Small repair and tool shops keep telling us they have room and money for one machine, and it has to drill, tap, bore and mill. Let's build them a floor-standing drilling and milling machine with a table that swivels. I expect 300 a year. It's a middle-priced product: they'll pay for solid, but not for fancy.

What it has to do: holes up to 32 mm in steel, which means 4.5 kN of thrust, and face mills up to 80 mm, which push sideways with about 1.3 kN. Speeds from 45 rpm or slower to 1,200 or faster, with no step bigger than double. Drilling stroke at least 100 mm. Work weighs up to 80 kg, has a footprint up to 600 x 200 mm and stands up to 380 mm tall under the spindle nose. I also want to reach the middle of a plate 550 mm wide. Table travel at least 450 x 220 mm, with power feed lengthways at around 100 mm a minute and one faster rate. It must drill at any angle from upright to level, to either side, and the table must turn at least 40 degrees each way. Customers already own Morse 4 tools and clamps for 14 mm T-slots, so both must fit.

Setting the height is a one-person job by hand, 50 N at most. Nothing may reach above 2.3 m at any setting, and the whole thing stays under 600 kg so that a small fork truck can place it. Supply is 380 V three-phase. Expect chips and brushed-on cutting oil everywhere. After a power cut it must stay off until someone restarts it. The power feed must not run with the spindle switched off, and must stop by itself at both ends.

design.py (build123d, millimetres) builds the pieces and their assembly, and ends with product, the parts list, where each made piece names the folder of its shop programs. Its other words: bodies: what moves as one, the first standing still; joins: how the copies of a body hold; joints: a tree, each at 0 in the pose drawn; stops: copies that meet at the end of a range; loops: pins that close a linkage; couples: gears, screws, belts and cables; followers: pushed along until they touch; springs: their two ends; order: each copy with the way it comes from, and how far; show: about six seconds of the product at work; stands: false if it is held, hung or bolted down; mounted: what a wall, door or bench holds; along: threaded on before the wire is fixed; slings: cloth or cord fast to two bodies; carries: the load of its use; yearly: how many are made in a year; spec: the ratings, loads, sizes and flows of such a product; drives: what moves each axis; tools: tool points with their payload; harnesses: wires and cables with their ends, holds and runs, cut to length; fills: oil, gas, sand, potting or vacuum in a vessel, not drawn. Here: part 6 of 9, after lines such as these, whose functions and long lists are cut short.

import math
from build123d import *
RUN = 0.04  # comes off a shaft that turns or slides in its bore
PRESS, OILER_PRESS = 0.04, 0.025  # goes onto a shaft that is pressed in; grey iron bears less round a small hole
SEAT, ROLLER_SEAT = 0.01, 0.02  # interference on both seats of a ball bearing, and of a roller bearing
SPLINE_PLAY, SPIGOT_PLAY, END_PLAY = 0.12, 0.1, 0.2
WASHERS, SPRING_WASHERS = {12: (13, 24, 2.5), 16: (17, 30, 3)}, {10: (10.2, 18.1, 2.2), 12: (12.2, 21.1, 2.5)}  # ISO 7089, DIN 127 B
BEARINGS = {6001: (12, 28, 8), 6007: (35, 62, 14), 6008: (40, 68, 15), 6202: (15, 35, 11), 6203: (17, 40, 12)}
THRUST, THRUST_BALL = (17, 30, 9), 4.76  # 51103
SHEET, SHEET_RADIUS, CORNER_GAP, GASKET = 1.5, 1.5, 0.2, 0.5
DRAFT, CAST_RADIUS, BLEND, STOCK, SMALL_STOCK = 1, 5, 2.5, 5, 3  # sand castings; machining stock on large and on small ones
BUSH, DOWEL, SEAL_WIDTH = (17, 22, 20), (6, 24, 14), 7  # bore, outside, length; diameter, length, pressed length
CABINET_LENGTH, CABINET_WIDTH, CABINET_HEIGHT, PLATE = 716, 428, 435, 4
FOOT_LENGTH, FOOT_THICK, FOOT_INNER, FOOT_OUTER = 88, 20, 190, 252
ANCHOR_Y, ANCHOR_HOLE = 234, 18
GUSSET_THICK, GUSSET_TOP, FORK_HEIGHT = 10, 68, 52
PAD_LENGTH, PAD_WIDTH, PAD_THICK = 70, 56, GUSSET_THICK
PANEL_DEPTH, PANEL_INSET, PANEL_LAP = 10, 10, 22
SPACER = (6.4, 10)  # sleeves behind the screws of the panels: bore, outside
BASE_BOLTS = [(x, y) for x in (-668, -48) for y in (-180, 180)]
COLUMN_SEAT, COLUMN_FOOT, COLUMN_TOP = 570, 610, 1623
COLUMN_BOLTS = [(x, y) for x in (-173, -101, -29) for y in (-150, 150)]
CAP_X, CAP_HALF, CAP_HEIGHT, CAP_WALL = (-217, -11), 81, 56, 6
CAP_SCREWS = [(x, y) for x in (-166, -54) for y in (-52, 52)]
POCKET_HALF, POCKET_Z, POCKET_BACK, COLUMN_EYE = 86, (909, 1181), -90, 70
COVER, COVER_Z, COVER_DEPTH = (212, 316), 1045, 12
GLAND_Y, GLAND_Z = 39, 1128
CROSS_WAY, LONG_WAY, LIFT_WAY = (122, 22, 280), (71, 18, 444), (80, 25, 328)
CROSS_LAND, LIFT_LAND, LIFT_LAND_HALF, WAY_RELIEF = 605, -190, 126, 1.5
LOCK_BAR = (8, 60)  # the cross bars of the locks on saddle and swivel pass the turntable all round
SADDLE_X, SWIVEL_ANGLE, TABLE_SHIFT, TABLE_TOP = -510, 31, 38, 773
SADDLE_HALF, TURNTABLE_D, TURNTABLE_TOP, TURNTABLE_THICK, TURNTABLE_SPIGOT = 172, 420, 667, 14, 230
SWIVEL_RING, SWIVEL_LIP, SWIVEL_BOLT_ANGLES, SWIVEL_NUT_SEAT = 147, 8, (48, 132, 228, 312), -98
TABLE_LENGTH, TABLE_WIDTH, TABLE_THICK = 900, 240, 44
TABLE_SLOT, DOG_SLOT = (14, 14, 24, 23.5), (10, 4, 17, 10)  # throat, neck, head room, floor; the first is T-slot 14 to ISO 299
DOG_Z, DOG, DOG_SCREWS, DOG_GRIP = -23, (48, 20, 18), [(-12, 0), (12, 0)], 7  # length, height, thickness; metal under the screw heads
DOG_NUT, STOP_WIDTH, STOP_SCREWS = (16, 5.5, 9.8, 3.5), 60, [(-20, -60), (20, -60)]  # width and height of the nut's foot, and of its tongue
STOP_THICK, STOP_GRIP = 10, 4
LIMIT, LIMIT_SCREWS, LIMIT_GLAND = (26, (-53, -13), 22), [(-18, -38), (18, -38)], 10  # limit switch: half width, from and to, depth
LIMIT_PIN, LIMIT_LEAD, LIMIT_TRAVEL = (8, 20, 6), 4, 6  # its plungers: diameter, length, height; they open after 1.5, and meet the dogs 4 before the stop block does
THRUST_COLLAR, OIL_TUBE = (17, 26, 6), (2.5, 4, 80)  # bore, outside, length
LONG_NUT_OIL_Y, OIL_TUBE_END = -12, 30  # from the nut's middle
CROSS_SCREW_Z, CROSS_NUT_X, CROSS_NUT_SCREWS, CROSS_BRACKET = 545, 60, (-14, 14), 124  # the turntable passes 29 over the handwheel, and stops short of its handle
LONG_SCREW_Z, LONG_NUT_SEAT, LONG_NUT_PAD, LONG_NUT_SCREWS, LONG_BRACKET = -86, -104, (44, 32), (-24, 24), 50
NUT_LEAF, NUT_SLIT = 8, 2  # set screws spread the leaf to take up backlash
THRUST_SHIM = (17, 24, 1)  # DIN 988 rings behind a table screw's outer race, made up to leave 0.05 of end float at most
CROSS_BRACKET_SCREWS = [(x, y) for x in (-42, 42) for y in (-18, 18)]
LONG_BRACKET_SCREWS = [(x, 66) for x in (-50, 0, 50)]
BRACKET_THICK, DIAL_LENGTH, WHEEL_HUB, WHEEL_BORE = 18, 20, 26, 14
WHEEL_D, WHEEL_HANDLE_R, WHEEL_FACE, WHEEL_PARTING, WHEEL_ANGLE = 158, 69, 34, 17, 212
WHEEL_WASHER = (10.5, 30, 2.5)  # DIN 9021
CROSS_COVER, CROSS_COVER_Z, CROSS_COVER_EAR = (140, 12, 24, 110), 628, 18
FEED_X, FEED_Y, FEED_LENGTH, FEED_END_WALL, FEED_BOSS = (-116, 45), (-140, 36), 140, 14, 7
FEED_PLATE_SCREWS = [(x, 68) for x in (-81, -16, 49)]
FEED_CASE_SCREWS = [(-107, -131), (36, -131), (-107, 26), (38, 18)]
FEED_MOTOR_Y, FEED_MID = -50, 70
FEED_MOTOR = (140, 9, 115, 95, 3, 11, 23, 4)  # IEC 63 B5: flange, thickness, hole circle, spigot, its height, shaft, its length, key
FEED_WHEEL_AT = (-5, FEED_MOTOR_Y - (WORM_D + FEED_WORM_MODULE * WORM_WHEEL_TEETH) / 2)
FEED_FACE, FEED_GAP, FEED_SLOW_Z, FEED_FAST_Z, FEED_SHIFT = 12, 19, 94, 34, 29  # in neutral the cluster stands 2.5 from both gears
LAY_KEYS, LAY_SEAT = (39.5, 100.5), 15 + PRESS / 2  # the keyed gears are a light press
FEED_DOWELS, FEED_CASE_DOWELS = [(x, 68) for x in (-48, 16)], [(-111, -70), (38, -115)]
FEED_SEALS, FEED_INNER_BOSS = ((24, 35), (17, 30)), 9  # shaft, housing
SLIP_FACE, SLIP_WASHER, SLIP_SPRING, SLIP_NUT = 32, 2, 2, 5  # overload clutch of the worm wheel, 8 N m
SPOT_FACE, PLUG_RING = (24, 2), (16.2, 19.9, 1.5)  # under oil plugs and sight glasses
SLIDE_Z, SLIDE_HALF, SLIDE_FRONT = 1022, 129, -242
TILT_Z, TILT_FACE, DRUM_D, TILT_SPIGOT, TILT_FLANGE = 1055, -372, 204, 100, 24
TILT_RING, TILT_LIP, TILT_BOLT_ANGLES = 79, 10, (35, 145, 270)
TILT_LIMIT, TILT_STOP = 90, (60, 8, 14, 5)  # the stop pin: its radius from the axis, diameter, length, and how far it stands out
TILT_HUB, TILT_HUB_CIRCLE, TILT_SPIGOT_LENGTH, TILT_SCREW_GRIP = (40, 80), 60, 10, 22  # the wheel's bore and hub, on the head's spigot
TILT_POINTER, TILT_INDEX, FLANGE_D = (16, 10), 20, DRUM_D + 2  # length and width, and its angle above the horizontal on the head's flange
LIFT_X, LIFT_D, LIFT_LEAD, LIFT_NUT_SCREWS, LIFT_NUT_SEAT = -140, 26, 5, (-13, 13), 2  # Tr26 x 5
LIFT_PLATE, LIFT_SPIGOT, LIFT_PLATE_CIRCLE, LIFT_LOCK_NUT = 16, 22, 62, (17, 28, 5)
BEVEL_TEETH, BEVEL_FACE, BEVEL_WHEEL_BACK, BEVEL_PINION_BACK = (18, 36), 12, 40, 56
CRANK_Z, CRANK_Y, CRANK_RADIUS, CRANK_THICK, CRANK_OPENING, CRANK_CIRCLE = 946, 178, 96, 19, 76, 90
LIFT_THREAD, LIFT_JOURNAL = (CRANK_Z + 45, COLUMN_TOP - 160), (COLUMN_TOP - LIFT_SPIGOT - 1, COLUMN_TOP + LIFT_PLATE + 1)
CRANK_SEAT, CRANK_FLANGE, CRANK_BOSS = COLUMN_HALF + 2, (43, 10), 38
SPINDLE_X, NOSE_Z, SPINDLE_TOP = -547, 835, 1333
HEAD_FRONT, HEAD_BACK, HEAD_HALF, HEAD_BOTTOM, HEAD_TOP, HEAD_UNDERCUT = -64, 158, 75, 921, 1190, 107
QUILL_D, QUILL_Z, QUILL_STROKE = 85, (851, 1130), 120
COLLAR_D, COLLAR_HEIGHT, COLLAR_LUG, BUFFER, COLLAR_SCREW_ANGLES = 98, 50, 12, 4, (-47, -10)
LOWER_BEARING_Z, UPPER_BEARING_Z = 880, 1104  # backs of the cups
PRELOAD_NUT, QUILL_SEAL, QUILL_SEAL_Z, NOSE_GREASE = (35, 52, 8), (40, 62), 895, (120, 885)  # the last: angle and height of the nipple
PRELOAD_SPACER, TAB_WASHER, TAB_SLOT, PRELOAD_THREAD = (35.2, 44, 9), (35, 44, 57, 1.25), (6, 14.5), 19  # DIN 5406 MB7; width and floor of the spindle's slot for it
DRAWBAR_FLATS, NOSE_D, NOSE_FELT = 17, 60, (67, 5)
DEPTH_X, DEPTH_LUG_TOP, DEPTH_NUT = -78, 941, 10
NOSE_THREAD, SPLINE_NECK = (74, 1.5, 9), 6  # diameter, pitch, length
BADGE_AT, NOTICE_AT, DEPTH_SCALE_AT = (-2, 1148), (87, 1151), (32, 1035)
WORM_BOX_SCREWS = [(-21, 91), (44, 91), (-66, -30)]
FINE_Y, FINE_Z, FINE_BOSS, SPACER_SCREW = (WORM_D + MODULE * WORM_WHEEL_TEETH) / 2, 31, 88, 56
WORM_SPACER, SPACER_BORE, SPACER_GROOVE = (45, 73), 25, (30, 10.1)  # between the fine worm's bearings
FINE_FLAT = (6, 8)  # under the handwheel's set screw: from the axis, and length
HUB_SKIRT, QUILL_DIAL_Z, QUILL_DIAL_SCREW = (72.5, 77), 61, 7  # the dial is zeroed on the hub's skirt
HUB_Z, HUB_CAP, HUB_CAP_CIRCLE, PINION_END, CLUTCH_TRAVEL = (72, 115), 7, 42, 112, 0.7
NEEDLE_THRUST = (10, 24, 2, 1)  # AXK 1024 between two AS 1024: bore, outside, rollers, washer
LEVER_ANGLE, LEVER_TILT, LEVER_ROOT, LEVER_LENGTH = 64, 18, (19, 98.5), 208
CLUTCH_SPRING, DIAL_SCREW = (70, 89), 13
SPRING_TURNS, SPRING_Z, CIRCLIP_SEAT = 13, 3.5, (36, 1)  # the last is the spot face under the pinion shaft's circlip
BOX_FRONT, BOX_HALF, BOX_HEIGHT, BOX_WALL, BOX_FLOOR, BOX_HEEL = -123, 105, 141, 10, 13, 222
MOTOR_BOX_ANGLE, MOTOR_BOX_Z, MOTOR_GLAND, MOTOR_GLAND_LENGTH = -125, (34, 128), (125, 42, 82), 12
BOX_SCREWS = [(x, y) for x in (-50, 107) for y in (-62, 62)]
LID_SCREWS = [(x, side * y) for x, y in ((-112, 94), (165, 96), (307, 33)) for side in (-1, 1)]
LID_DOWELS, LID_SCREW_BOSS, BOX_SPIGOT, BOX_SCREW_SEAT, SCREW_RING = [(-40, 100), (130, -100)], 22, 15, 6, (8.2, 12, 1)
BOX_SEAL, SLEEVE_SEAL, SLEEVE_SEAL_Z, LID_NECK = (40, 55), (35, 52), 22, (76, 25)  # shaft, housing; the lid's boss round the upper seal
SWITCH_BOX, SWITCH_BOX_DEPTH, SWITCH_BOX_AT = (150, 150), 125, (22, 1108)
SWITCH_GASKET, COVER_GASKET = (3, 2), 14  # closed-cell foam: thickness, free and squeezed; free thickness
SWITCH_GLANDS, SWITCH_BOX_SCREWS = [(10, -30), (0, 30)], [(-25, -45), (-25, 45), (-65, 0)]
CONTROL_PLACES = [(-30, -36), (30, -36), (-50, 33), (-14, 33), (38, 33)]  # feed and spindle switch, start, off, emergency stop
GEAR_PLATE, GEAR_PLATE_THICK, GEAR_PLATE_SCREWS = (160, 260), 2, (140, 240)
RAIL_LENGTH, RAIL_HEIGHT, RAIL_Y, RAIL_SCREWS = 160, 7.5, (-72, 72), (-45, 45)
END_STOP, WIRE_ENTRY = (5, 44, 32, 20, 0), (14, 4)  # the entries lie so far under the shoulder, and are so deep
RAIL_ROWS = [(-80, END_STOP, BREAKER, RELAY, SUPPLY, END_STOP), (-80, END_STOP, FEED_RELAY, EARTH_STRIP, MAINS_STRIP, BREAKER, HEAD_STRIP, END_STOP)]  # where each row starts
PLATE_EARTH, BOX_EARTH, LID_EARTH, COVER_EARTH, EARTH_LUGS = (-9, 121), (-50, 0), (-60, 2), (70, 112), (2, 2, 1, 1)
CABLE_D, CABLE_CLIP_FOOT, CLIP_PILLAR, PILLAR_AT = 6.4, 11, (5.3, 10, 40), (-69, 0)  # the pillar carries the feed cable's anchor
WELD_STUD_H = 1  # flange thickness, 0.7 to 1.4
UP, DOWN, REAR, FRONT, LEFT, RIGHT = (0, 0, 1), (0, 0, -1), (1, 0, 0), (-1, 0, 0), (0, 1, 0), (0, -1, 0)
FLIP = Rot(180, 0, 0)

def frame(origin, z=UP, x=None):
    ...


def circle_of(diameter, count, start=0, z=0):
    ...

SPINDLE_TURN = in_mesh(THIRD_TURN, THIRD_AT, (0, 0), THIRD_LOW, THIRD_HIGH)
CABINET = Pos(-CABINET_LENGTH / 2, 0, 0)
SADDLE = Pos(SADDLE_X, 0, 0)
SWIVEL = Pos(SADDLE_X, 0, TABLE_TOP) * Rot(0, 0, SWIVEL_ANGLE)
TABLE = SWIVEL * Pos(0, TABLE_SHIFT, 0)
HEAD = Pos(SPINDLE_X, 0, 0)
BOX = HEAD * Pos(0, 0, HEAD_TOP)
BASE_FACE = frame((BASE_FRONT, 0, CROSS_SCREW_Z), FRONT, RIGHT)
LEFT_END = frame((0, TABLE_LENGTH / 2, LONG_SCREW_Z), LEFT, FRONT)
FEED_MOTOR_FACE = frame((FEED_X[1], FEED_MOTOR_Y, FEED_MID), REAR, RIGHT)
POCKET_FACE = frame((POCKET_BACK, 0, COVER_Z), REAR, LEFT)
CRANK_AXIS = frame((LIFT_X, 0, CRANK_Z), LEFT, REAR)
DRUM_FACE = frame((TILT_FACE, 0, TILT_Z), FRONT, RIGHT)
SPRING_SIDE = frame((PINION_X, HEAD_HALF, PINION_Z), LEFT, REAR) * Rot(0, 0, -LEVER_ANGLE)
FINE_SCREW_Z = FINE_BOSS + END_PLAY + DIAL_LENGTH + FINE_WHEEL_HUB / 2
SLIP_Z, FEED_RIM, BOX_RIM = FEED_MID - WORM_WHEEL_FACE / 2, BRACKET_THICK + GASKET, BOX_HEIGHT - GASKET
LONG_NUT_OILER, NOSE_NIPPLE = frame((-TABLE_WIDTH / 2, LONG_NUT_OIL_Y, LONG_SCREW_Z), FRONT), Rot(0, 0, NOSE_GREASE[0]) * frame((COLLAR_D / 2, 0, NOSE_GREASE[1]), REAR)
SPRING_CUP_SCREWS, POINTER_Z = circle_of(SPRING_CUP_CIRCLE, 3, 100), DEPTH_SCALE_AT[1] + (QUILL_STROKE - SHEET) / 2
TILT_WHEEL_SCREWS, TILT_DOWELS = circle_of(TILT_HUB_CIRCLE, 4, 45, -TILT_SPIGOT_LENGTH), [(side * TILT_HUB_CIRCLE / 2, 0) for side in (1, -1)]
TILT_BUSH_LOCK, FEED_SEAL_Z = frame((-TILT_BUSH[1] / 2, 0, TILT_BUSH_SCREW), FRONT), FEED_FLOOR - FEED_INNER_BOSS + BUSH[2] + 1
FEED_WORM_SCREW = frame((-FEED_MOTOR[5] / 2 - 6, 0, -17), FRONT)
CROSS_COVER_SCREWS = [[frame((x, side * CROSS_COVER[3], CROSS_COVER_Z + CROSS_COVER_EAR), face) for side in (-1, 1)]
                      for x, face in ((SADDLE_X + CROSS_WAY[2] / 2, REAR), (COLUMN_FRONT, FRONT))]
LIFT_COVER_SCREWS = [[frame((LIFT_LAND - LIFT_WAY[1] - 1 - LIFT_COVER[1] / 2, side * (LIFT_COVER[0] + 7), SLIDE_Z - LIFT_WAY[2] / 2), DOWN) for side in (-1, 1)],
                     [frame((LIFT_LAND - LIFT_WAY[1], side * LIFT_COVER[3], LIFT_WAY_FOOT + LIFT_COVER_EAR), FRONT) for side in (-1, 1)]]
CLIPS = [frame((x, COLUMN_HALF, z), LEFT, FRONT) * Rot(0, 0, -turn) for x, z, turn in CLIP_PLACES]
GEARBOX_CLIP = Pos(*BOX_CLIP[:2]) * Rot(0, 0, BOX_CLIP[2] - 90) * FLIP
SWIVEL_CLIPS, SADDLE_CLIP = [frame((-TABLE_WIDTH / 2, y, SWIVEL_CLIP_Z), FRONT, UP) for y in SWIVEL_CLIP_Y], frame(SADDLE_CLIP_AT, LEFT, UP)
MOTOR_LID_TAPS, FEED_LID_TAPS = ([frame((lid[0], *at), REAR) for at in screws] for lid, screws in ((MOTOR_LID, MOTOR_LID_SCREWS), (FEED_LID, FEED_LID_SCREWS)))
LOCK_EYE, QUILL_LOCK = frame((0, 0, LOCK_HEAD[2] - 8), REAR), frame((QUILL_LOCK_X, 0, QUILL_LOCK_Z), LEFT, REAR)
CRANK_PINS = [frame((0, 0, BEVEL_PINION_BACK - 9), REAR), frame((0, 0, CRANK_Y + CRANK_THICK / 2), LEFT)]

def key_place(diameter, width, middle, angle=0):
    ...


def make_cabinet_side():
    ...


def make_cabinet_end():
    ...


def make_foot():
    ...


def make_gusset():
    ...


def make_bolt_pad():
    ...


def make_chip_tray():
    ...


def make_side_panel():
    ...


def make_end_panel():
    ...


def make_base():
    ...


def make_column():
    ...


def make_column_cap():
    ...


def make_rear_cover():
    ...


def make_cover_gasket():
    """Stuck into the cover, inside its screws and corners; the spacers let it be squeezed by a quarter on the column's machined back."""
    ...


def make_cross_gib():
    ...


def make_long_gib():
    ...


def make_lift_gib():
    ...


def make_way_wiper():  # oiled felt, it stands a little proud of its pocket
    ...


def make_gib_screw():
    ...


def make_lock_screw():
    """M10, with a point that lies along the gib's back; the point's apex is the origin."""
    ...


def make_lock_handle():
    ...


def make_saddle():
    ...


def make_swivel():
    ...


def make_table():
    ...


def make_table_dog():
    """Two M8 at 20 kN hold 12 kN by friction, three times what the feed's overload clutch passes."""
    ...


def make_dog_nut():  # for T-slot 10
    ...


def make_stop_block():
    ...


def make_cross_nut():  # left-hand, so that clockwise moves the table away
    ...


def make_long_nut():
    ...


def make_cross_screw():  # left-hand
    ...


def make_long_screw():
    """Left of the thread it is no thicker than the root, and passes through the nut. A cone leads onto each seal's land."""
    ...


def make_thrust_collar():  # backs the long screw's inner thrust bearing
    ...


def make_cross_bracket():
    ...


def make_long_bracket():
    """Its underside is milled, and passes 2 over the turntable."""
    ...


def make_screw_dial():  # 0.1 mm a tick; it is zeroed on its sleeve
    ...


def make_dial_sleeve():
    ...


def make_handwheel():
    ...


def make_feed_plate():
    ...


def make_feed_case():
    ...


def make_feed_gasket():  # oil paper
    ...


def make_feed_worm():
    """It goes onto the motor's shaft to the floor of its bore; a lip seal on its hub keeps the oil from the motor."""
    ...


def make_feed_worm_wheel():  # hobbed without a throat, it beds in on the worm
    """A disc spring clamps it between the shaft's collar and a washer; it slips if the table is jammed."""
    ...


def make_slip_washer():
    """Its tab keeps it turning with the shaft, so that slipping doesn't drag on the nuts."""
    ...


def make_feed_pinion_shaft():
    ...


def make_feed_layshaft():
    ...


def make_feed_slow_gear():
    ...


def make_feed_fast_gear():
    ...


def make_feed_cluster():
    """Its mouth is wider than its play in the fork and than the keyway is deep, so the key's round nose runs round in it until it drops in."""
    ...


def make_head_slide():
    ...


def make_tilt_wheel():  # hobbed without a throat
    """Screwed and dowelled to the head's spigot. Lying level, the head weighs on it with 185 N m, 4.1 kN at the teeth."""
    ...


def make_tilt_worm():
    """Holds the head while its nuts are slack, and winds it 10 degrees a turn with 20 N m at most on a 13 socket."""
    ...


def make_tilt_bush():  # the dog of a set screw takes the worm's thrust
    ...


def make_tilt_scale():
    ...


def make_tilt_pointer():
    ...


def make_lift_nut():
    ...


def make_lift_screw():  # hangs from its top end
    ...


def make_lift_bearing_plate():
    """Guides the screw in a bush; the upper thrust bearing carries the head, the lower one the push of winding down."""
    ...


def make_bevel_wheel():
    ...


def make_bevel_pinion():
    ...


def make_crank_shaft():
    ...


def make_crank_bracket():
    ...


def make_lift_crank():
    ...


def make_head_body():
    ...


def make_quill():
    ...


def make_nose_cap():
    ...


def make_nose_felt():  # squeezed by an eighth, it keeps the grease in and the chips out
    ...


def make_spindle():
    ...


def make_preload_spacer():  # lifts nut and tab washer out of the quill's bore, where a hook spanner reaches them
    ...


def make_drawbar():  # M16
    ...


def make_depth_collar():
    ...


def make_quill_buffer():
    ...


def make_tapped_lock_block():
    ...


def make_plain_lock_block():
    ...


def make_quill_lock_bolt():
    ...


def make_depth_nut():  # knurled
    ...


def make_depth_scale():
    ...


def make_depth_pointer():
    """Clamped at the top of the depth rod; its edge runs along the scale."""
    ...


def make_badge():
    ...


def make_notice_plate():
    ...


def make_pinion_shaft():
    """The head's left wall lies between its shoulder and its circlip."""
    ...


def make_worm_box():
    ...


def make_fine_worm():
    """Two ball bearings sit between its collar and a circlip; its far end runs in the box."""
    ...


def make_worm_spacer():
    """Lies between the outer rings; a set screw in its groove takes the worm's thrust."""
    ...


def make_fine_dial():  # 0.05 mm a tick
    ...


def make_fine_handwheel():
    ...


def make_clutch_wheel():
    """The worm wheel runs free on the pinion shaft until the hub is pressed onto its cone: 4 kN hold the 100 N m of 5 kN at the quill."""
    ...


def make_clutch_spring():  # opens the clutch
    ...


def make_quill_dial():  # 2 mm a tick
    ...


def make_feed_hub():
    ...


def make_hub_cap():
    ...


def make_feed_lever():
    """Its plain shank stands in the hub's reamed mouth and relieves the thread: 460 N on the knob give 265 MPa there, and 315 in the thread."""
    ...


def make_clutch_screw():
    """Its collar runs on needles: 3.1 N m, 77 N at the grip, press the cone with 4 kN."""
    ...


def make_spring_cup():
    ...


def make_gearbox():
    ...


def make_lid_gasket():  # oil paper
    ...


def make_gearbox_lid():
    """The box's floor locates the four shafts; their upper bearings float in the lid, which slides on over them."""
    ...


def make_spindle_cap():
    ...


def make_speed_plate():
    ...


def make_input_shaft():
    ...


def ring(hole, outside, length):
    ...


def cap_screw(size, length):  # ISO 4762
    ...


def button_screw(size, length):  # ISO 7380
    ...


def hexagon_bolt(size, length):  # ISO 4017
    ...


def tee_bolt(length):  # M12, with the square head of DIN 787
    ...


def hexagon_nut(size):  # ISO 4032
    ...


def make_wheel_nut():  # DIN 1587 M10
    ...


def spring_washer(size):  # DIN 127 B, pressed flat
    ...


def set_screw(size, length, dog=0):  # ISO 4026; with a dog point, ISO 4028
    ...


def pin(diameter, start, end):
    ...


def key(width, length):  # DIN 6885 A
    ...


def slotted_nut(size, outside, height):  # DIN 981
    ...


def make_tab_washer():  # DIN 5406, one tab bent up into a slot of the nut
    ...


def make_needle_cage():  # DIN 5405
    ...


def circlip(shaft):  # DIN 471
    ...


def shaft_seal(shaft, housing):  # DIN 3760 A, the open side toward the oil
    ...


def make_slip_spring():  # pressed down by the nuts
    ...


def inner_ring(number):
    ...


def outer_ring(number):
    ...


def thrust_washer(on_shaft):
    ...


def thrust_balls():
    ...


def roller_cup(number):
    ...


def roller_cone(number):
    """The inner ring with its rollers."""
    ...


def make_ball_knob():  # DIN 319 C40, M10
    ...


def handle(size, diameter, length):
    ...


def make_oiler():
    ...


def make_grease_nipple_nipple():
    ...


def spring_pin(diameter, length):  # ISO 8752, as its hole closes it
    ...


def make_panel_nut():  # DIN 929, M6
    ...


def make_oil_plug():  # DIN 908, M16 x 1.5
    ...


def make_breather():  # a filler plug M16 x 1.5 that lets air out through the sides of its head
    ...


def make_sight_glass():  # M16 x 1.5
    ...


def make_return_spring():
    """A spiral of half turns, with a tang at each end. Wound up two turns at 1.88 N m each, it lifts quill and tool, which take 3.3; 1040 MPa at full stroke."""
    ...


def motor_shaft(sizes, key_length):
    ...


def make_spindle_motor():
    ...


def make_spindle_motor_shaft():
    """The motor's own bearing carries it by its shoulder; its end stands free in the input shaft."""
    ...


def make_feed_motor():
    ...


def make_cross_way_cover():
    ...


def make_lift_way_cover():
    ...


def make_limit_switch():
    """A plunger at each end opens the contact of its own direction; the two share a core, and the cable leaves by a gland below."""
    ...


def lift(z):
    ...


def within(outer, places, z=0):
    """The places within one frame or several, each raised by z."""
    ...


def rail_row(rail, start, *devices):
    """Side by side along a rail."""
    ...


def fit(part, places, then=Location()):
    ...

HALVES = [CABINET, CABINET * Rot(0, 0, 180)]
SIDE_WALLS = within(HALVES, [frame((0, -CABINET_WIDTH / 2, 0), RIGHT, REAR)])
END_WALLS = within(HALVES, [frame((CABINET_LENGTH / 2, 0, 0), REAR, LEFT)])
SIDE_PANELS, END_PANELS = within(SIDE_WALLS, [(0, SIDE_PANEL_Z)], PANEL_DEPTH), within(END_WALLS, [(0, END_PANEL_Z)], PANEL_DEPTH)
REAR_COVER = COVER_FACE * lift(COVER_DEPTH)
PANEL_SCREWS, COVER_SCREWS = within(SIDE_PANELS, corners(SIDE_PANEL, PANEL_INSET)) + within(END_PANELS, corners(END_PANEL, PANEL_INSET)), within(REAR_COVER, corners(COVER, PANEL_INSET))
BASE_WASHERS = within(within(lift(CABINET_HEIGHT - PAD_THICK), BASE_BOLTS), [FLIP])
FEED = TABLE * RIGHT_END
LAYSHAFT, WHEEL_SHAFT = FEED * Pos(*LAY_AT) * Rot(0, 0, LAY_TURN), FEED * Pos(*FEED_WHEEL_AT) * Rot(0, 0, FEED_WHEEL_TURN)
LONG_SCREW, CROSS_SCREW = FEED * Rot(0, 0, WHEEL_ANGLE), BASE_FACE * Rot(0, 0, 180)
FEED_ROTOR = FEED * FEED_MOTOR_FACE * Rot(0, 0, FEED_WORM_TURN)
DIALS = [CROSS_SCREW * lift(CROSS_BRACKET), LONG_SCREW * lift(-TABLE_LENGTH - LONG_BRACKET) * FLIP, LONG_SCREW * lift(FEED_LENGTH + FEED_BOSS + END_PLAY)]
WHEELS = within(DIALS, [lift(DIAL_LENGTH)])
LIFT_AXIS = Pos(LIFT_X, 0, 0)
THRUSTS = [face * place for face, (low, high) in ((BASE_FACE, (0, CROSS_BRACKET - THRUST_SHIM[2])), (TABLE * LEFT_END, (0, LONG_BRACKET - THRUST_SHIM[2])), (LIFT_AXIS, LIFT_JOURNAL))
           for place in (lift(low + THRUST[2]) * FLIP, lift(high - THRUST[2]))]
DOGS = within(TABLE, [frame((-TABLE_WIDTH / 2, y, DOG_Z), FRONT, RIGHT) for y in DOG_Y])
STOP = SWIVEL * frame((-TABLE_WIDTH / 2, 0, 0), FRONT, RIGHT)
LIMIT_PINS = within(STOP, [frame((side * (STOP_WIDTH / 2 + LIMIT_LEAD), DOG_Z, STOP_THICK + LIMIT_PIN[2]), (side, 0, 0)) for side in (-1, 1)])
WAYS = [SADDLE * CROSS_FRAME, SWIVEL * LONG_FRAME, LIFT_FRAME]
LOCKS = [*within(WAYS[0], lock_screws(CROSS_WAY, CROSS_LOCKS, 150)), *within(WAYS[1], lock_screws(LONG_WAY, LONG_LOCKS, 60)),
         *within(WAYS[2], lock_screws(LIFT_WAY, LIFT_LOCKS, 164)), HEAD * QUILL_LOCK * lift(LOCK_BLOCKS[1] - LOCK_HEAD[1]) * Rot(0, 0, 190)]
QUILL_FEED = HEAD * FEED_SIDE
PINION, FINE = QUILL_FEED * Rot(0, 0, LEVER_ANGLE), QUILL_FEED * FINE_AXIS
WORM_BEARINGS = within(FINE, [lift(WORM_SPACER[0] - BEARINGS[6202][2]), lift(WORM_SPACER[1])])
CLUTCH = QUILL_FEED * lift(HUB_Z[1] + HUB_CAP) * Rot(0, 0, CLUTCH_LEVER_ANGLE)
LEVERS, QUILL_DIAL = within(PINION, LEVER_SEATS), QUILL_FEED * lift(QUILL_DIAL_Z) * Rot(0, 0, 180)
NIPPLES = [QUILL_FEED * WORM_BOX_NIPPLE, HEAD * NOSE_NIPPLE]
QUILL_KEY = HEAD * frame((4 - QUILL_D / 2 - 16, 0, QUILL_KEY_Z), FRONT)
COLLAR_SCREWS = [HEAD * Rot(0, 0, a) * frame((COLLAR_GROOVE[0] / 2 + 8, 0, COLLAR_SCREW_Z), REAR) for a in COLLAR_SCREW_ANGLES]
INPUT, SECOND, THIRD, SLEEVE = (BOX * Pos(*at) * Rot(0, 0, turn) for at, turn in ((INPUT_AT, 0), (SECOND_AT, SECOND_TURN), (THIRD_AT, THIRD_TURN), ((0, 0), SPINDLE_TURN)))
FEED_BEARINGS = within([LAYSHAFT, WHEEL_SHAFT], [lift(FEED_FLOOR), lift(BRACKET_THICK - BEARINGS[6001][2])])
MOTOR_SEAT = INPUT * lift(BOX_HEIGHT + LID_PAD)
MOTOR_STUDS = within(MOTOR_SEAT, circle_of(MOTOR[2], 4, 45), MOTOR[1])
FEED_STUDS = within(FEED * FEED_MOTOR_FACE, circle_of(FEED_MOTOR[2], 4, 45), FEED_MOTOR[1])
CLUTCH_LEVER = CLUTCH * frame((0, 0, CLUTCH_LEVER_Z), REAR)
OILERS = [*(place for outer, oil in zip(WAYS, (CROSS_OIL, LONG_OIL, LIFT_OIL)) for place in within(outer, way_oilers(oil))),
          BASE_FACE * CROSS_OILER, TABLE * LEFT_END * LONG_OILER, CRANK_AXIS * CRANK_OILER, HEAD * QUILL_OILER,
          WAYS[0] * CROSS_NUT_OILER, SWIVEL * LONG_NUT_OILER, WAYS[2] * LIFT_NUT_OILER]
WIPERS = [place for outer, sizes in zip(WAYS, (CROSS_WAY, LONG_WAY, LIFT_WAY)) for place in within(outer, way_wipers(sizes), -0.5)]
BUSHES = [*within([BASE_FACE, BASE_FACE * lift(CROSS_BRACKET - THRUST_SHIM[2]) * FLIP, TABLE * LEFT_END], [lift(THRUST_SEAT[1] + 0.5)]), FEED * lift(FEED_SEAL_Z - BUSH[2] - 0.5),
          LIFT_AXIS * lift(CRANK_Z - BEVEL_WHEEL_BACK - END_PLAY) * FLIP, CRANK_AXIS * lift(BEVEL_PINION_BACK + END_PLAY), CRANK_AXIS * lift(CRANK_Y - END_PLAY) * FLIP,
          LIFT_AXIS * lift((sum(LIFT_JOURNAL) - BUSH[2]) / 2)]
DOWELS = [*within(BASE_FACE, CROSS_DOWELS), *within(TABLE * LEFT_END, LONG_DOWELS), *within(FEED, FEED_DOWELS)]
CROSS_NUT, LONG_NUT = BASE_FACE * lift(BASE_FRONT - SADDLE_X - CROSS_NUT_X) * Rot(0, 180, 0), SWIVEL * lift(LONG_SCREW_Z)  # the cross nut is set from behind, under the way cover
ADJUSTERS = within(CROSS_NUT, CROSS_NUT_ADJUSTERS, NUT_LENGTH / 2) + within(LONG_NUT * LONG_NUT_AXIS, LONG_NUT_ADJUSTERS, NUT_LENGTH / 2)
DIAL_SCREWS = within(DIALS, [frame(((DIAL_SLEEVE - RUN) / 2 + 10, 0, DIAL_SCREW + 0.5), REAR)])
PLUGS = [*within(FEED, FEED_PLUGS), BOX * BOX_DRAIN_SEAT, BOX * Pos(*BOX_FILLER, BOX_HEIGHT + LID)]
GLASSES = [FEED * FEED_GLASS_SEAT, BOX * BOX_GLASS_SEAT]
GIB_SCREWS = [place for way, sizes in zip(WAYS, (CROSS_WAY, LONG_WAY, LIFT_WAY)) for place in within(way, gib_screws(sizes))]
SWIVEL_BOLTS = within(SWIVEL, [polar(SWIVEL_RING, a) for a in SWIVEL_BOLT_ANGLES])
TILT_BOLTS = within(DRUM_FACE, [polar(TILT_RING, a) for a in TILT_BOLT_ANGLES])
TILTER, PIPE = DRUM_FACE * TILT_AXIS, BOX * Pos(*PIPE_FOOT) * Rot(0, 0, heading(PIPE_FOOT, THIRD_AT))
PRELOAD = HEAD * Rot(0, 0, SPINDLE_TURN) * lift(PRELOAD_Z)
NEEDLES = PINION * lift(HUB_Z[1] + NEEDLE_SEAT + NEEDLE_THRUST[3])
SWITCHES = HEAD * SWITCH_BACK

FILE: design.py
SWITCH_PANEL = SWITCHES * lift(-SWITCH_BOX_DEPTH - SHEET - SWITCH_GASKET[1]) * Rot(0, 180, 0)
CONTROLS = within(SWITCH_PANEL, CONTROL_PLACES)
MAINS_GLAND = REAR_COVER * Pos(-GLAND_Y, GLAND_Z - COVER_Z)
FITTINGS = [REAR_COVER * Pos(GLAND_Y, GLAND_Z - COVER_Z), *within(SWITCHES, SWITCH_GLANDS)]
MOTOR_BOX, FEED_BOX = MOTOR_SEAT * Rot(0, 0, MOTOR_BOX_ANGLE), FEED * FEED_MOTOR_FACE
MOTOR_ENTRY = MOTOR_BOX * frame(MOTOR_GLAND, LEFT, DOWN)
TERMINAL_LID_SCREWS = within(MOTOR_BOX, MOTOR_LID_TAPS, 3) + within(FEED_BOX, FEED_LID_TAPS, 3)
CONDUIT_CLIPS = [*CLIPS, BOX * GEARBOX_CLIP]
SWITCHGEAR = POCKET_FACE * lift(GEAR_PLATE_THICK)
PILLAR = SWITCHGEAR * Pos(*PILLAR_AT)
CABLE_CLIPS = [*within(SWIVEL, SWIVEL_CLIPS), SADDLE * SADDLE_CLIP, PILLAR * Pos(-CABLE_CLIP_FOOT, 0, CLIP_PILLAR[2])]
RAILS = within(SWITCHGEAR, [(0, y) for y in RAIL_Y])
LOWER_ROW, UPPER_ROW = (rail_row(rail, *row) for rail, row in zip(RAILS, RAIL_ROWS))
MAIN_BREAKER, CONTACTOR, TRANSFORMER = LOWER_ROW[1:-1]
FEED_CONTACTOR, EARTH_TERMINALS, MAINS_TERMINALS, FEED_BREAKER, HEAD_TERMINALS = UPPER_ROW[1:-1]
END_STOPS = [place for place, device in zip(LOWER_ROW + UPPER_ROW, RAIL_ROWS[0][1:] + RAIL_ROWS[1][1:]) if device == END_STOP]
EARTHS = [SWITCHGEAR * Pos(*PLATE_EARTH), SWITCHES * Pos(*BOX_EARTH, -SHEET) * FLIP, SWITCH_PANEL * Pos(*LID_EARTH, -SHEET) * FLIP,
          REAR_COVER * Pos(*COVER_EARTH, -SHEET - WELD_STUD_H) * FLIP]
EARTH_WASHERS = [place * lift(4.7 + lugs) for place, lugs in zip(EARTHS, EARTH_LUGS)]
TIE_MOUNTS = [SWITCHES * frame((SWITCH_BOX[0] / 2 - SHEET, -12, -40), FRONT, UP), SWITCHGEAR * frame((POCKET_HALF, -70, 52), FRONT, UP)]
WAY_COVERS = [Pos(SADDLE_X + CROSS_WAY[2] / 2, 0, CROSS_COVER_Z), frame((LIFT_LAND - LIFT_WAY[1] - 1, 0, SLIDE_Z - LIFT_WAY[2] / 2), FRONT, DOWN)]

if __name__ == "__main__":
    assembly = Compound(children=[
        *fit(make_cabinet_side(), SIDE_WALLS),  # Cabinet side
        *fit(make_cabinet_end(), END_WALLS),  # Cabinet end
        *fit(make_foot(), within(HALVES, [(side * (CABINET_LENGTH - FOOT_LENGTH) / 2, ANCHOR_Y) for side in (-1, 1)])),  # Foot
        *fit(make_gusset(), within(HALVES, [frame((side * (CABINET_LENGTH / 2 - FOOT_LENGTH + GUSSET_THICK / 2), 0, 0), REAR, LEFT) for side in (-1, 1)])),  # Gusset
        *fit(make_bolt_pad(), [Pos(x, y, CABINET_HEIGHT - PAD_THICK / 2) * Rot(180 * (y < 0), 180 * (x < -CABINET_LENGTH / 2), 0) for x, y in BASE_BOLTS]),  # Bolt pad
        CABINET * lift(CABINET_HEIGHT) * make_chip_tray(),  # Chip tray-1
        *fit(make_side_panel(), SIDE_PANELS),  # Side panel
        *fit(make_end_panel(), END_PANELS),  # End panel
        *fit(button_screw(6, 20), PANEL_SCREWS),  # Panel screw
        *fit(make_panel_nut(), PANEL_SCREWS, lift(-PANEL_DEPTH - PLATE)),  # Panel nut
        *fit(ring(*SPACER, PANEL_DEPTH - SHEET), PANEL_SCREWS, lift(-PANEL_DEPTH)),  # Panel spacer
        Location() * make_base(),  # Base-1
        *fit(ring(*WASHERS[12]), BASE_WASHERS),  # Base washer
        *fit(hexagon_bolt(12, 40), BASE_WASHERS, lift(WASHERS[12][2])),  # Base bolt
        Location() * make_column(),  # Column-1
        *fit(ring(*WASHERS[16]), within(lift(COLUMN_FOOT), COLUMN_BOLTS)),  # Column washer
        *fit(hexagon_bolt(16, 70), within(lift(COLUMN_FOOT + WASHERS[16][2]), COLUMN_BOLTS)),  # Column bolt
        lift(COLUMN_TOP) * make_column_cap(),  # Column cap-1
        *fit(cap_screw(6, 60), within(lift(COLUMN_TOP + CAP_HEIGHT - 8), CAP_SCREWS)),  # Column cap screw
        REAR_COVER * make_rear_cover(),  # Rear cover-1
        REAR_COVER * lift(-SHEET) * FLIP * make_cover_gasket(),  # Cover gasket-1
        *fit(button_screw(6, 25), COVER_SCREWS),  # Rear cover screw
        *fit(ring(*SPACER, COVER_DEPTH - SHEET), COVER_SCREWS, lift(-COVER_DEPTH)),  # Cover spacer

        SADDLE * make_saddle(),  # Saddle-1
        SWIVEL * make_swivel(),  # Swivel-1
        TABLE * make_table(),  # Table-1
        WAYS[0] * make_cross_gib(),  # Cross gib-1

        WAYS[1] * make_long_gib(),  # Long gib-1
        WAYS[2] * make_lift_gib(),  # Lift gib-1
        *fit(make_gib_screw(), GIB_SCREWS),  # Gib screw
        *fit(make_lock_screw(), LOCKS[:5]),  # Lock screw
        *fit(pin(LOCK_BAR[0] + SEAT, 0, LOCK_BAR[1]), LOCKS[:3], LOCK_EYE * lift(-LOCK_BAR[1] / 2)),  # Lock bar
        *fit(make_lock_handle(), LOCKS[3:], LOCK_EYE),  # Lock handle
        *fit(make_oiler(), OILERS),  # Oiler
        *fit(make_way_wiper(), WIPERS),  # Way wiper
        *fit(ring(BUSH[0], BUSH[1] + PRESS, BUSH[2]), BUSHES),  # Journal bush
        *fit(pin(DOWEL[0], 0, DOWEL[1]), DOWELS, lift(-DOWEL[2])),  # Bracket dowel
        WAY_COVERS[0] * make_cross_way_cover(),  # Cross way cover-1
        WAY_COVERS[1] * make_lift_way_cover(),  # Lift way cover-1
        *fit(button_screw(5, 10), sum(CROSS_COVER_SCREWS + LIFT_COVER_SCREWS, []), lift(2)),  # Way cover screw
        *fit(tee_bolt(30), [place * Rot(0, 0, a) for place, a in zip(SWIVEL_BOLTS, SWIVEL_BOLT_ANGLES)], lift(TURNTABLE_TOP - SWIVEL_LIP - TABLE_TOP) * FLIP),  # Swivel bolt
        *fit(ring(*WASHERS[12]), SWIVEL_BOLTS, lift(SWIVEL_NUT_SEAT)),  # Swivel washer
        *fit(hexagon_nut(12), SWIVEL_BOLTS, lift(SWIVEL_NUT_SEAT + WASHERS[12][2])),  # Swivel nut
        *fit(make_table_dog(), DOGS),  # Table dog
        *fit(make_dog_nut(), DOGS, lift(-DOG_SLOT[1])),  # Dog nut
        *fit(cap_screw(8, 16), within(DOGS, DOG_SCREWS, DOG_GRIP) + within(STOP, STOP_SCREWS, STOP_GRIP)),  # Stop screw
        STOP * make_stop_block(),  # Stop block-1
        STOP * lift(STOP_THICK) * make_limit_switch(),  # Limit switch-1
        *fit(pin(LIMIT_PIN[0], -LIMIT_PIN[1], 0), LIMIT_PINS),  # Limit plunger
        *fit(cap_screw(4, 30), within(STOP, LIMIT_SCREWS, STOP_THICK + LIMIT[2])),  # Limit switch screw
        CROSS_NUT * make_cross_nut(),  # Cross nut-1
        *fit(cap_screw(8, 25), within(WAYS[0], [(0, -CROSS_NUT_X - x) for x in CROSS_NUT_SCREWS], CROSS_WAY[1] + 12)),  # Cross nut screw
        CROSS_SCREW * make_cross_screw(),  # Cross screw-1
        BASE_FACE * make_cross_bracket(),  # Cross bracket-1
        *fit(cap_screw(8, 25), within(BASE_FACE, CROSS_BRACKET_SCREWS, BRACKET_THICK - 8)),  # Cross bracket screw
        LONG_NUT * make_long_nut(),  # Long nut-1
        *fit(set_screw(6, NUT_LEAF + NUT_SLIT), ADJUSTERS),  # Backlash screw
        *fit(cap_screw(8, 40), within(SWIVEL, [(x, 0) for x in LONG_NUT_SCREWS], 2 * LONG_SCREW_Z - LONG_NUT_SEAT - 10)),  # Long nut screw
        LONG_SCREW * make_long_screw(),  # Long screw-1
        LONG_SCREW * lift(-TABLE_LENGTH) * make_thrust_collar(),  # Thrust collar-1
        SWIVEL * LONG_NUT_OILER * lift(OIL_TUBE_END - TABLE_WIDTH / 2) * ring(OIL_TUBE[0], OIL_TUBE[1] + PRESS, OIL_TUBE[2]),  # Oil tube-1
        TABLE * LEFT_END * make_long_bracket(),  # Long bracket-1
        *fit(cap_screw(8, 25), within(TABLE * LEFT_END, LONG_BRACKET_SCREWS) + within(FEED, FEED_PLATE_SCREWS), lift(BRACKET_THICK - 8)),  # Bracket screw
        *fit(thrust_washer(False), THRUSTS),  # Thrust bearing seat
        *fit(thrust_balls(), THRUSTS, lift(THRUST[2] / 2)),  # Thrust bearing balls
        *fit(thrust_washer(True), THRUSTS, lift(THRUST[2]) * FLIP),  # Thrust bearing race
        *fit(ring(*THRUST_SHIM), DIALS[:2], FLIP),  # Thrust shim
        *fit(make_dial_sleeve(), DIALS),  # Dial sleeve
        *fit(make_screw_dial(), DIALS, lift(0.5)),  # Screw dial
        *fit(set_screw(6, 10), DIAL_SCREWS),  # Dial screw
        *fit(make_handwheel(), WHEELS),  # Handwheel
        *fit(key(5, 20), [*within(WHEELS, [key_place(WHEEL_BORE, 5, WHEEL_HUB / 2)]), LIFT_AXIS * key_place(17, 5, CRANK_Z - BEVEL_WHEEL_BACK + 12)]),  # Wheel key
        *fit(ring(*WHEEL_WASHER), WHEELS, lift(WHEEL_HUB)),  # Wheel washer
        *fit(spring_washer(10), WHEELS, lift(WHEEL_HUB + WHEEL_WASHER[2])),  # Wheel lock washer
        *fit(make_wheel_nut(), WHEELS, lift(WHEEL_HUB + WHEEL_WASHER[2] + SPRING_WASHERS[10][2])),  # Wheel nut
        *fit(handle(8, 22, 64), WHEELS[:2], Pos(WHEEL_HANDLE_R, 0, WHEEL_FACE)),  # Wheel handle

        FEED * make_feed_plate(),  # Feed plate-1
        FEED * make_feed_case(),  # Feed case-1
        FEED * lift(BRACKET_THICK) * make_feed_gasket(),  # Feed gasket-1
        *fit(cap_screw(6, 25), within(FEED, FEED_CASE_SCREWS, 8), FLIP),  # Feed case screw
        *fit(pin(4, 0, 12), within(FEED, FEED_CASE_DOWELS, BRACKET_THICK - 6)),  # Feed case dowel
        FEED * lift(BRACKET_THICK - SEAL_WIDTH) * shaft_seal(*FEED_SEALS[0]),  # Feed plate seal-1
        FEED * lift(FEED_SEAL_Z + SEAL_WIDTH) * FLIP * shaft_seal(*FEED_SEALS[1]),  # Feed case seal-1
        FEED_BOX * lift(-FEED_MOTOR[4] - 0.5) * FLIP * shaft_seal(*FEED_SEALS[0]),  # Feed worm seal-1
        FEED_BOX * make_feed_motor(),  # Feed motor-1
        FEED_ROTOR * motor_shaft(FEED_MOTOR, 16),  # Feed motor shaft-1
        *fit(pin(8, -28, 0), FEED_STUDS, lift(7)),  # Feed motor stud
        *fit(hexagon_nut(8), FEED_STUDS),  # Feed motor nut
        FEED_ROTOR * lift(FEED_WHEEL_AT[0] - FEED_X[1]) * make_feed_worm(),  # Feed worm-1
        FEED_ROTOR * FEED_WORM_SCREW * set_screw(6, 6),  # Feed worm screw-1
        WHEEL_SHAFT * lift(FEED_MID) * make_feed_worm_wheel(),  # Feed worm wheel-1
        WHEEL_SHAFT * make_feed_pinion_shaft(),  # Feed pinion shaft-1
        WHEEL_SHAFT * lift(SLIP_Z) * make_slip_washer(),  # Slip washer-1
        WHEEL_SHAFT * lift(SLIP_Z) * FLIP * make_slip_spring(),  # Slip spring-1
        *fit(slotted_nut(15, 25, SLIP_NUT), [WHEEL_SHAFT * lift(SLIP_Z - SLIP_SPRING - k * SLIP_NUT) for k in (1, 2)]),  # Slip nut
        LAYSHAFT * make_feed_layshaft(),  # Feed layshaft-1
        LAYSHAFT * lift(FEED_SLOW_Z) * make_feed_slow_gear(),  # Feed slow gear-1
        LAYSHAFT * lift(FEED_FAST_Z) * make_feed_fast_gear(),  # Feed fast gear-1
        LONG_SCREW * lift(FEED_FAST_Z + FEED_SHIFT) * make_feed_cluster(),  # Feed cluster-1
        LONG_SCREW * key_place(17, 5, FEED_MID) * key(5, 63),  # Feed cluster key-1
        *fit(inner_ring(6001), FEED_BEARINGS),  # Feed bearing inner
        *fit(outer_ring(6001), FEED_BEARINGS),  # Feed bearing outer
        *fit(key(5, 12), within(LAYSHAFT, [key_place(15, 5, z) for z in LAY_KEYS])),  # Gear key
        *fit(ring(*PLUG_RING), PLUGS + GLASSES),  # Plug ring
        *fit(make_oil_plug(), PLUGS[::2], lift(PLUG_RING[2])),  # Oil plug
        *fit(make_breather(), PLUGS[1::2], lift(PLUG_RING[2])),  # Breather
        *fit(make_sight_glass(), GLASSES, lift(PLUG_RING[2])),  # Sight glass

        Location() * make_head_slide(),  # Head slide-1
        TILTER * make_tilt_worm(),  # Tilt worm-1
        TILTER * make_tilt_bush(),  # Tilt bush-1
        TILTER * TILT_BUSH_LOCK * lift(11) * set_screw(10, 16, 5),  # Tilt bush screw-1
        DRUM_FACE * make_tilt_wheel(),  # Tilt wheel-1
        *fit(cap_screw(8, 40), within(DRUM_FACE, TILT_WHEEL_SCREWS, -TILT_SCREW_GRIP), FLIP),  # Tilt wheel screw
        *fit(pin(DOWEL[0], 0, DOWEL[1]), within(DRUM_FACE, TILT_DOWELS, DOWEL[2] - DOWEL[1] - TILT_SPIGOT_LENGTH)),  # Tilt dowel
        DRUM_FACE * Pos(0, TILT_STOP[0], -TILT_STOP[3]) * pin(TILT_STOP[1] + SEAT, 0, TILT_STOP[2]),  # Tilt stop pin-1
        DRUM_FACE * Rot(0, 0, TILT_INDEX) * make_tilt_scale(),  # Tilt scale-1
        DRUM_FACE * Rot(0, 0, TILT_INDEX) * lift(0.5) * make_tilt_pointer(),  # Tilt pointer-1
        LIFT_AXIS * lift(TILT_Z) * make_lift_nut(),  # Lift nut-1
        *fit(cap_screw(10, 45), within(DRUM_FACE, [(0, z) for z in LIFT_NUT_SCREWS], TILT_FACE - SLIDE_FRONT - LIFT_NUT_SEAT)),  # Lift nut screw
        LIFT_AXIS * make_lift_screw(),  # Lift screw-1
        LIFT_AXIS * lift(COLUMN_TOP) * make_lift_bearing_plate(),  # Lift bearing plate-1
        *fit(cap_screw(8, 25), within(LIFT_AXIS, circle_of(LIFT_PLATE_CIRCLE, 3), COLUMN_TOP + LIFT_PLATE - 6)),  # Lift plate screw
        *fit(slotted_nut(*LIFT_LOCK_NUT), within(LIFT_AXIS, [lift(0), lift(LIFT_LOCK_NUT[2])], LIFT_JOURNAL[1])),  # Lift lock nut
        LIFT_AXIS * lift(CRANK_Z) * FLIP * make_bevel_wheel(),  # Bevel wheel-1
        CRANK_AXIS * make_bevel_pinion(),  # Bevel pinion-1
        CRANK_AXIS * make_crank_shaft(),  # Crank shaft-1
        CRANK_AXIS * make_crank_bracket(),  # Crank bracket-1
        *fit(cap_screw(6, 20), within(CRANK_AXIS, circle_of(CRANK_CIRCLE, 4, 45), CRANK_SEAT + CRANK_FLANGE[1])),  # Crank bracket screw
        CRANK_AXIS * lift(CRANK_Y) * make_lift_crank(),  # Lift crank-1
        *fit(spring_pin(5, 24), within(CRANK_AXIS, CRANK_PINS, -12)),  # Crank pin
        CRANK_AXIS * Pos(CRANK_RADIUS, 0, CRANK_Y + CRANK_THICK) * handle(10, 30, 104),  # Crank handle-1

        HEAD * make_head_body(),  # Head body-1
        *fit(tee_bolt(50), [place * Rot(0, 0, a) for place, a in zip(TILT_BOLTS, TILT_BOLT_ANGLES)], lift(-TILT_LIP) * FLIP),  # Tilt bolt
        *fit(spring_washer(12), TILT_BOLTS, lift(TILT_FLANGE)),  # Tilt washer
        *fit(hexagon_nut(12), TILT_BOLTS, lift(TILT_FLANGE + SPRING_WASHERS[12][2])),  # Tilt nut
        HEAD * frame((BADGE_AT[0], -HEAD_HALF, BADGE_AT[1]), RIGHT, REAR) * make_badge(),  # Badge-1
        HEAD * frame((NOTICE_AT[0], -HEAD_HALF, NOTICE_AT[1]), RIGHT, REAR) * make_notice_plate(),  # Notice plate-1
        HEAD * Pos(HEAD_FRONT, 0, 0) * Rot(0, 0, -DRAFT) * frame((0, *DEPTH_SCALE_AT), FRONT, RIGHT) * make_depth_scale(),  # Depth scale-1
        HEAD * make_quill(),  # Quill-1
        HEAD * lift(QUILL_Z[0]) * make_nose_cap(),  # Nose cap-1
        HEAD * lift(QUILL_Z[0] + NOSE_THREAD[2] - NOSE_FELT[1]) * make_nose_felt(),  # Nose felt-1
        HEAD * lift(QUILL_SEAL_Z) * FLIP * shaft_seal(*QUILL_SEAL),  # Quill seal-1
        HEAD * Rot(0, 0, SPINDLE_TURN) * make_spindle(),  # Spindle-1
        HEAD * lift(SPINDLE_TOP) * make_drawbar(),  # Drawbar-1
        HEAD * lift(LOWER_BEARING_Z) * FLIP * roller_cup(32008),  # Nose bearing cup-1
        HEAD * lift(LOWER_BEARING_Z) * FLIP * roller_cone(32008),  # Nose bearing cone-1
        HEAD * lift(UPPER_BEARING_Z) * roller_cup(32007),  # Tail bearing cup-1
        HEAD * lift(UPPER_BEARING_Z) * roller_cone(32007),  # Tail bearing cone-1
        PRELOAD * make_preload_spacer(),  # Preload spacer-1
        PRELOAD * lift(PRELOAD_SPACER[2]) * make_tab_washer(),  # Tab washer-1
        PRELOAD * lift(PRELOAD_SPACER[2] + TAB_WASHER[3]) * slotted_nut(*PRELOAD_NUT),  # Preload nut-1
        HEAD * lift(QUILL_Z[0]) * make_depth_collar(),  # Depth collar-1
        *fit(set_screw(10, 8), COLLAR_SCREWS),  # Collar screw
        HEAD * lift(QUILL_Z[0] + COLLAR_HEIGHT) * make_quill_buffer(),  # Quill buffer-1
        HEAD * Pos(DEPTH_X, 0, QUILL_Z[0] + COLLAR_HEIGHT + 208) * pin(12, -220, 0),  # Depth rod-1
        *fit(hexagon_nut(12), within(HEAD * Pos(DEPTH_X, 0, 0), [lift(QUILL_Z[0] + COLLAR_HEIGHT), lift(POINTER_Z) * FLIP, lift(POINTER_Z + SHEET)])),  # Depth rod nut
        HEAD * Pos(DEPTH_X, 0, POINTER_Z) * make_depth_pointer(),  # Depth pointer-1
        *fit(make_depth_nut(), within(HEAD * Pos(DEPTH_X, 0, DEPTH_LUG_TOP + QUILL_STROKE), [lift(0), lift(DEPTH_NUT)])),  # Depth nut
        QUILL_KEY * set_screw(10, 16, 5),  # Quill key screw-1
        QUILL_KEY * lift(8) * set_screw(10, 8),  # Key lock screw-1
        HEAD * QUILL_LOCK * FLIP * make_tapped_lock_block(),  # Tapped lock block-1
        HEAD * QUILL_LOCK * make_plain_lock_block(),  # Plain lock block-1
        LOCKS[5] * make_quill_lock_bolt(),  # Quill lock bolt-1

        PINION * make_pinion_shaft(),  # Pinion shaft-1
        HEAD * SPRING_SIDE * lift(END_PLAY - CIRCLIP_SEAT[1]) * circlip(25),  # Pinion circlip-1
        QUILL_FEED * make_worm_box(),  # Worm box-1
        *fit(cap_screw(6, 20), within(QUILL_FEED, WORM_BOX_SCREWS, 5)),  # Worm box screw
        QUILL_FEED * make_clutch_wheel(),  # Clutch wheel-1
        QUILL_DIAL * make_quill_dial(),  # Quill dial-1
        QUILL_DIAL * frame(((HUB_SKIRT[1] - SPIGOT_PLAY) / 2 + 4, 0, QUILL_DIAL_SCREW), REAR) * set_screw(4, 4),  # Quill dial screw-1
        FINE * make_fine_worm(),  # Fine worm-1
        *fit(inner_ring(6202), WORM_BEARINGS),  # Worm bearing inner
        *fit(outer_ring(6202), WORM_BEARINGS),  # Worm bearing outer
        FINE * make_worm_spacer(),  # Worm spacer-1
        WORM_BEARINGS[1] * lift(BEARINGS[6202][2]) * circlip(15),  # Worm circlip-1
        QUILL_FEED * Pos(-SPACER_SCREW, FINE_Y, FINE_Z + SPACER_GROOVE[0] / 2 + 10) * set_screw(10, 10),  # Spacer screw-1
        *fit(make_grease_nipple_nipple(), NIPPLES, lift(END_PLAY)),  # Grease nipple
        FINE * lift(FINE_BOSS + END_PLAY) * make_fine_dial(),  # Fine dial-1
        FINE * lift(FINE_BOSS + END_PLAY + DIAL_LENGTH) * make_fine_handwheel(),  # Fine handwheel-1
        FINE * frame((FINE_FLAT[0] + 6, 0, FINE_SCREW_Z), REAR) * set_screw(6, 6),  # Fine wheel screw-1
        FINE * frame(((WHEEL_BORE - RUN) / 2 + 16, 0, FINE_BOSS + END_PLAY + DIAL_SCREW), REAR) * set_screw(6, 16),  # Fine dial screw-1
        PINION * make_feed_hub(),  # Feed hub-1
        PINION * lift(CLUTCH_SPRING[0]) * make_clutch_spring(),  # Clutch spring-1
        PINION * lift(HUB_Z[1]) * make_hub_cap(),  # Hub cap-1
        *fit(cap_screw(5, 12), within(PINION, circle_of(HUB_CAP_CIRCLE, 3, 60), HUB_Z[1] + 2)),  # Hub cap screw
        *fit(make_feed_lever(), LEVERS),  # Feed lever
        *fit(make_ball_knob(), LEVERS, lift(LEVER_LENGTH - 16)),  # Ball knob
        *fit(ring(*NEEDLE_THRUST[:2], NEEDLE_THRUST[3]), within(NEEDLES, [FLIP, lift(NEEDLE_THRUST[2])])),  # Clutch bearing washer
        NEEDLES * make_needle_cage(),  # Clutch bearing needles-1
        CLUTCH * make_clutch_screw(),  # Clutch screw-1
        CLUTCH_LEVER * lift(40) * pin(8, -45, 0),  # Clutch lever-1
        HEAD * SPRING_SIDE * lift(SPRING_Z) * make_return_spring(),  # Return spring-1
        HEAD * SPRING_SIDE * make_spring_cup(),  # Spring cup-1
        *fit(cap_screw(5, 12), within(HEAD * SPRING_SIDE, SPRING_CUP_SCREWS, 4)),  # Spring cup screw

        BOX * make_gearbox(),  # Gearbox-1
        *fit(ring(*SCREW_RING), within(BOX, BOX_SCREWS, BOX_SCREW_SEAT)),  # Sealing ring
        *fit(cap_screw(8, 25), within(BOX, BOX_SCREWS, BOX_SCREW_SEAT + SCREW_RING[2])),  # Gearbox screw
        BOX * lift(BOX_RIM) * make_lid_gasket(),  # Lid gasket-1
        BOX * lift(BOX_HEIGHT) * make_gearbox_lid(),  # Gearbox lid-1
        *fit(cap_screw(6, 20), within(BOX, LID_SCREWS, BOX_HEIGHT + 8)),  # Lid screw
        *fit(pin(5, 0, 16), within(BOX, LID_DOWELS, BOX_HEIGHT - 10)),  # Lid dowel
        BOX * lift(BOX_HEIGHT + LID_NECK[1]) * make_spindle_cap(),  # Spindle cap-1
        BOX * frame((0, -BOX_HALF, 0), RIGHT, REAR) * make_speed_plate(),  # Speed plate-1
        MOTOR_SEAT * make_spindle_motor(),  # Spindle motor-1
        MOTOR_SEAT * make_spindle_motor_shaft(),  # Spindle motor shaft-1
        *fit(pin(12, -45, 0), MOTOR_STUDS, lift(11)),  # Motor stud
        *fit(hexagon_nut(12), MOTOR_STUDS),  # Motor nut
        INPUT * make_input_shaft(),  # Input shaft-1
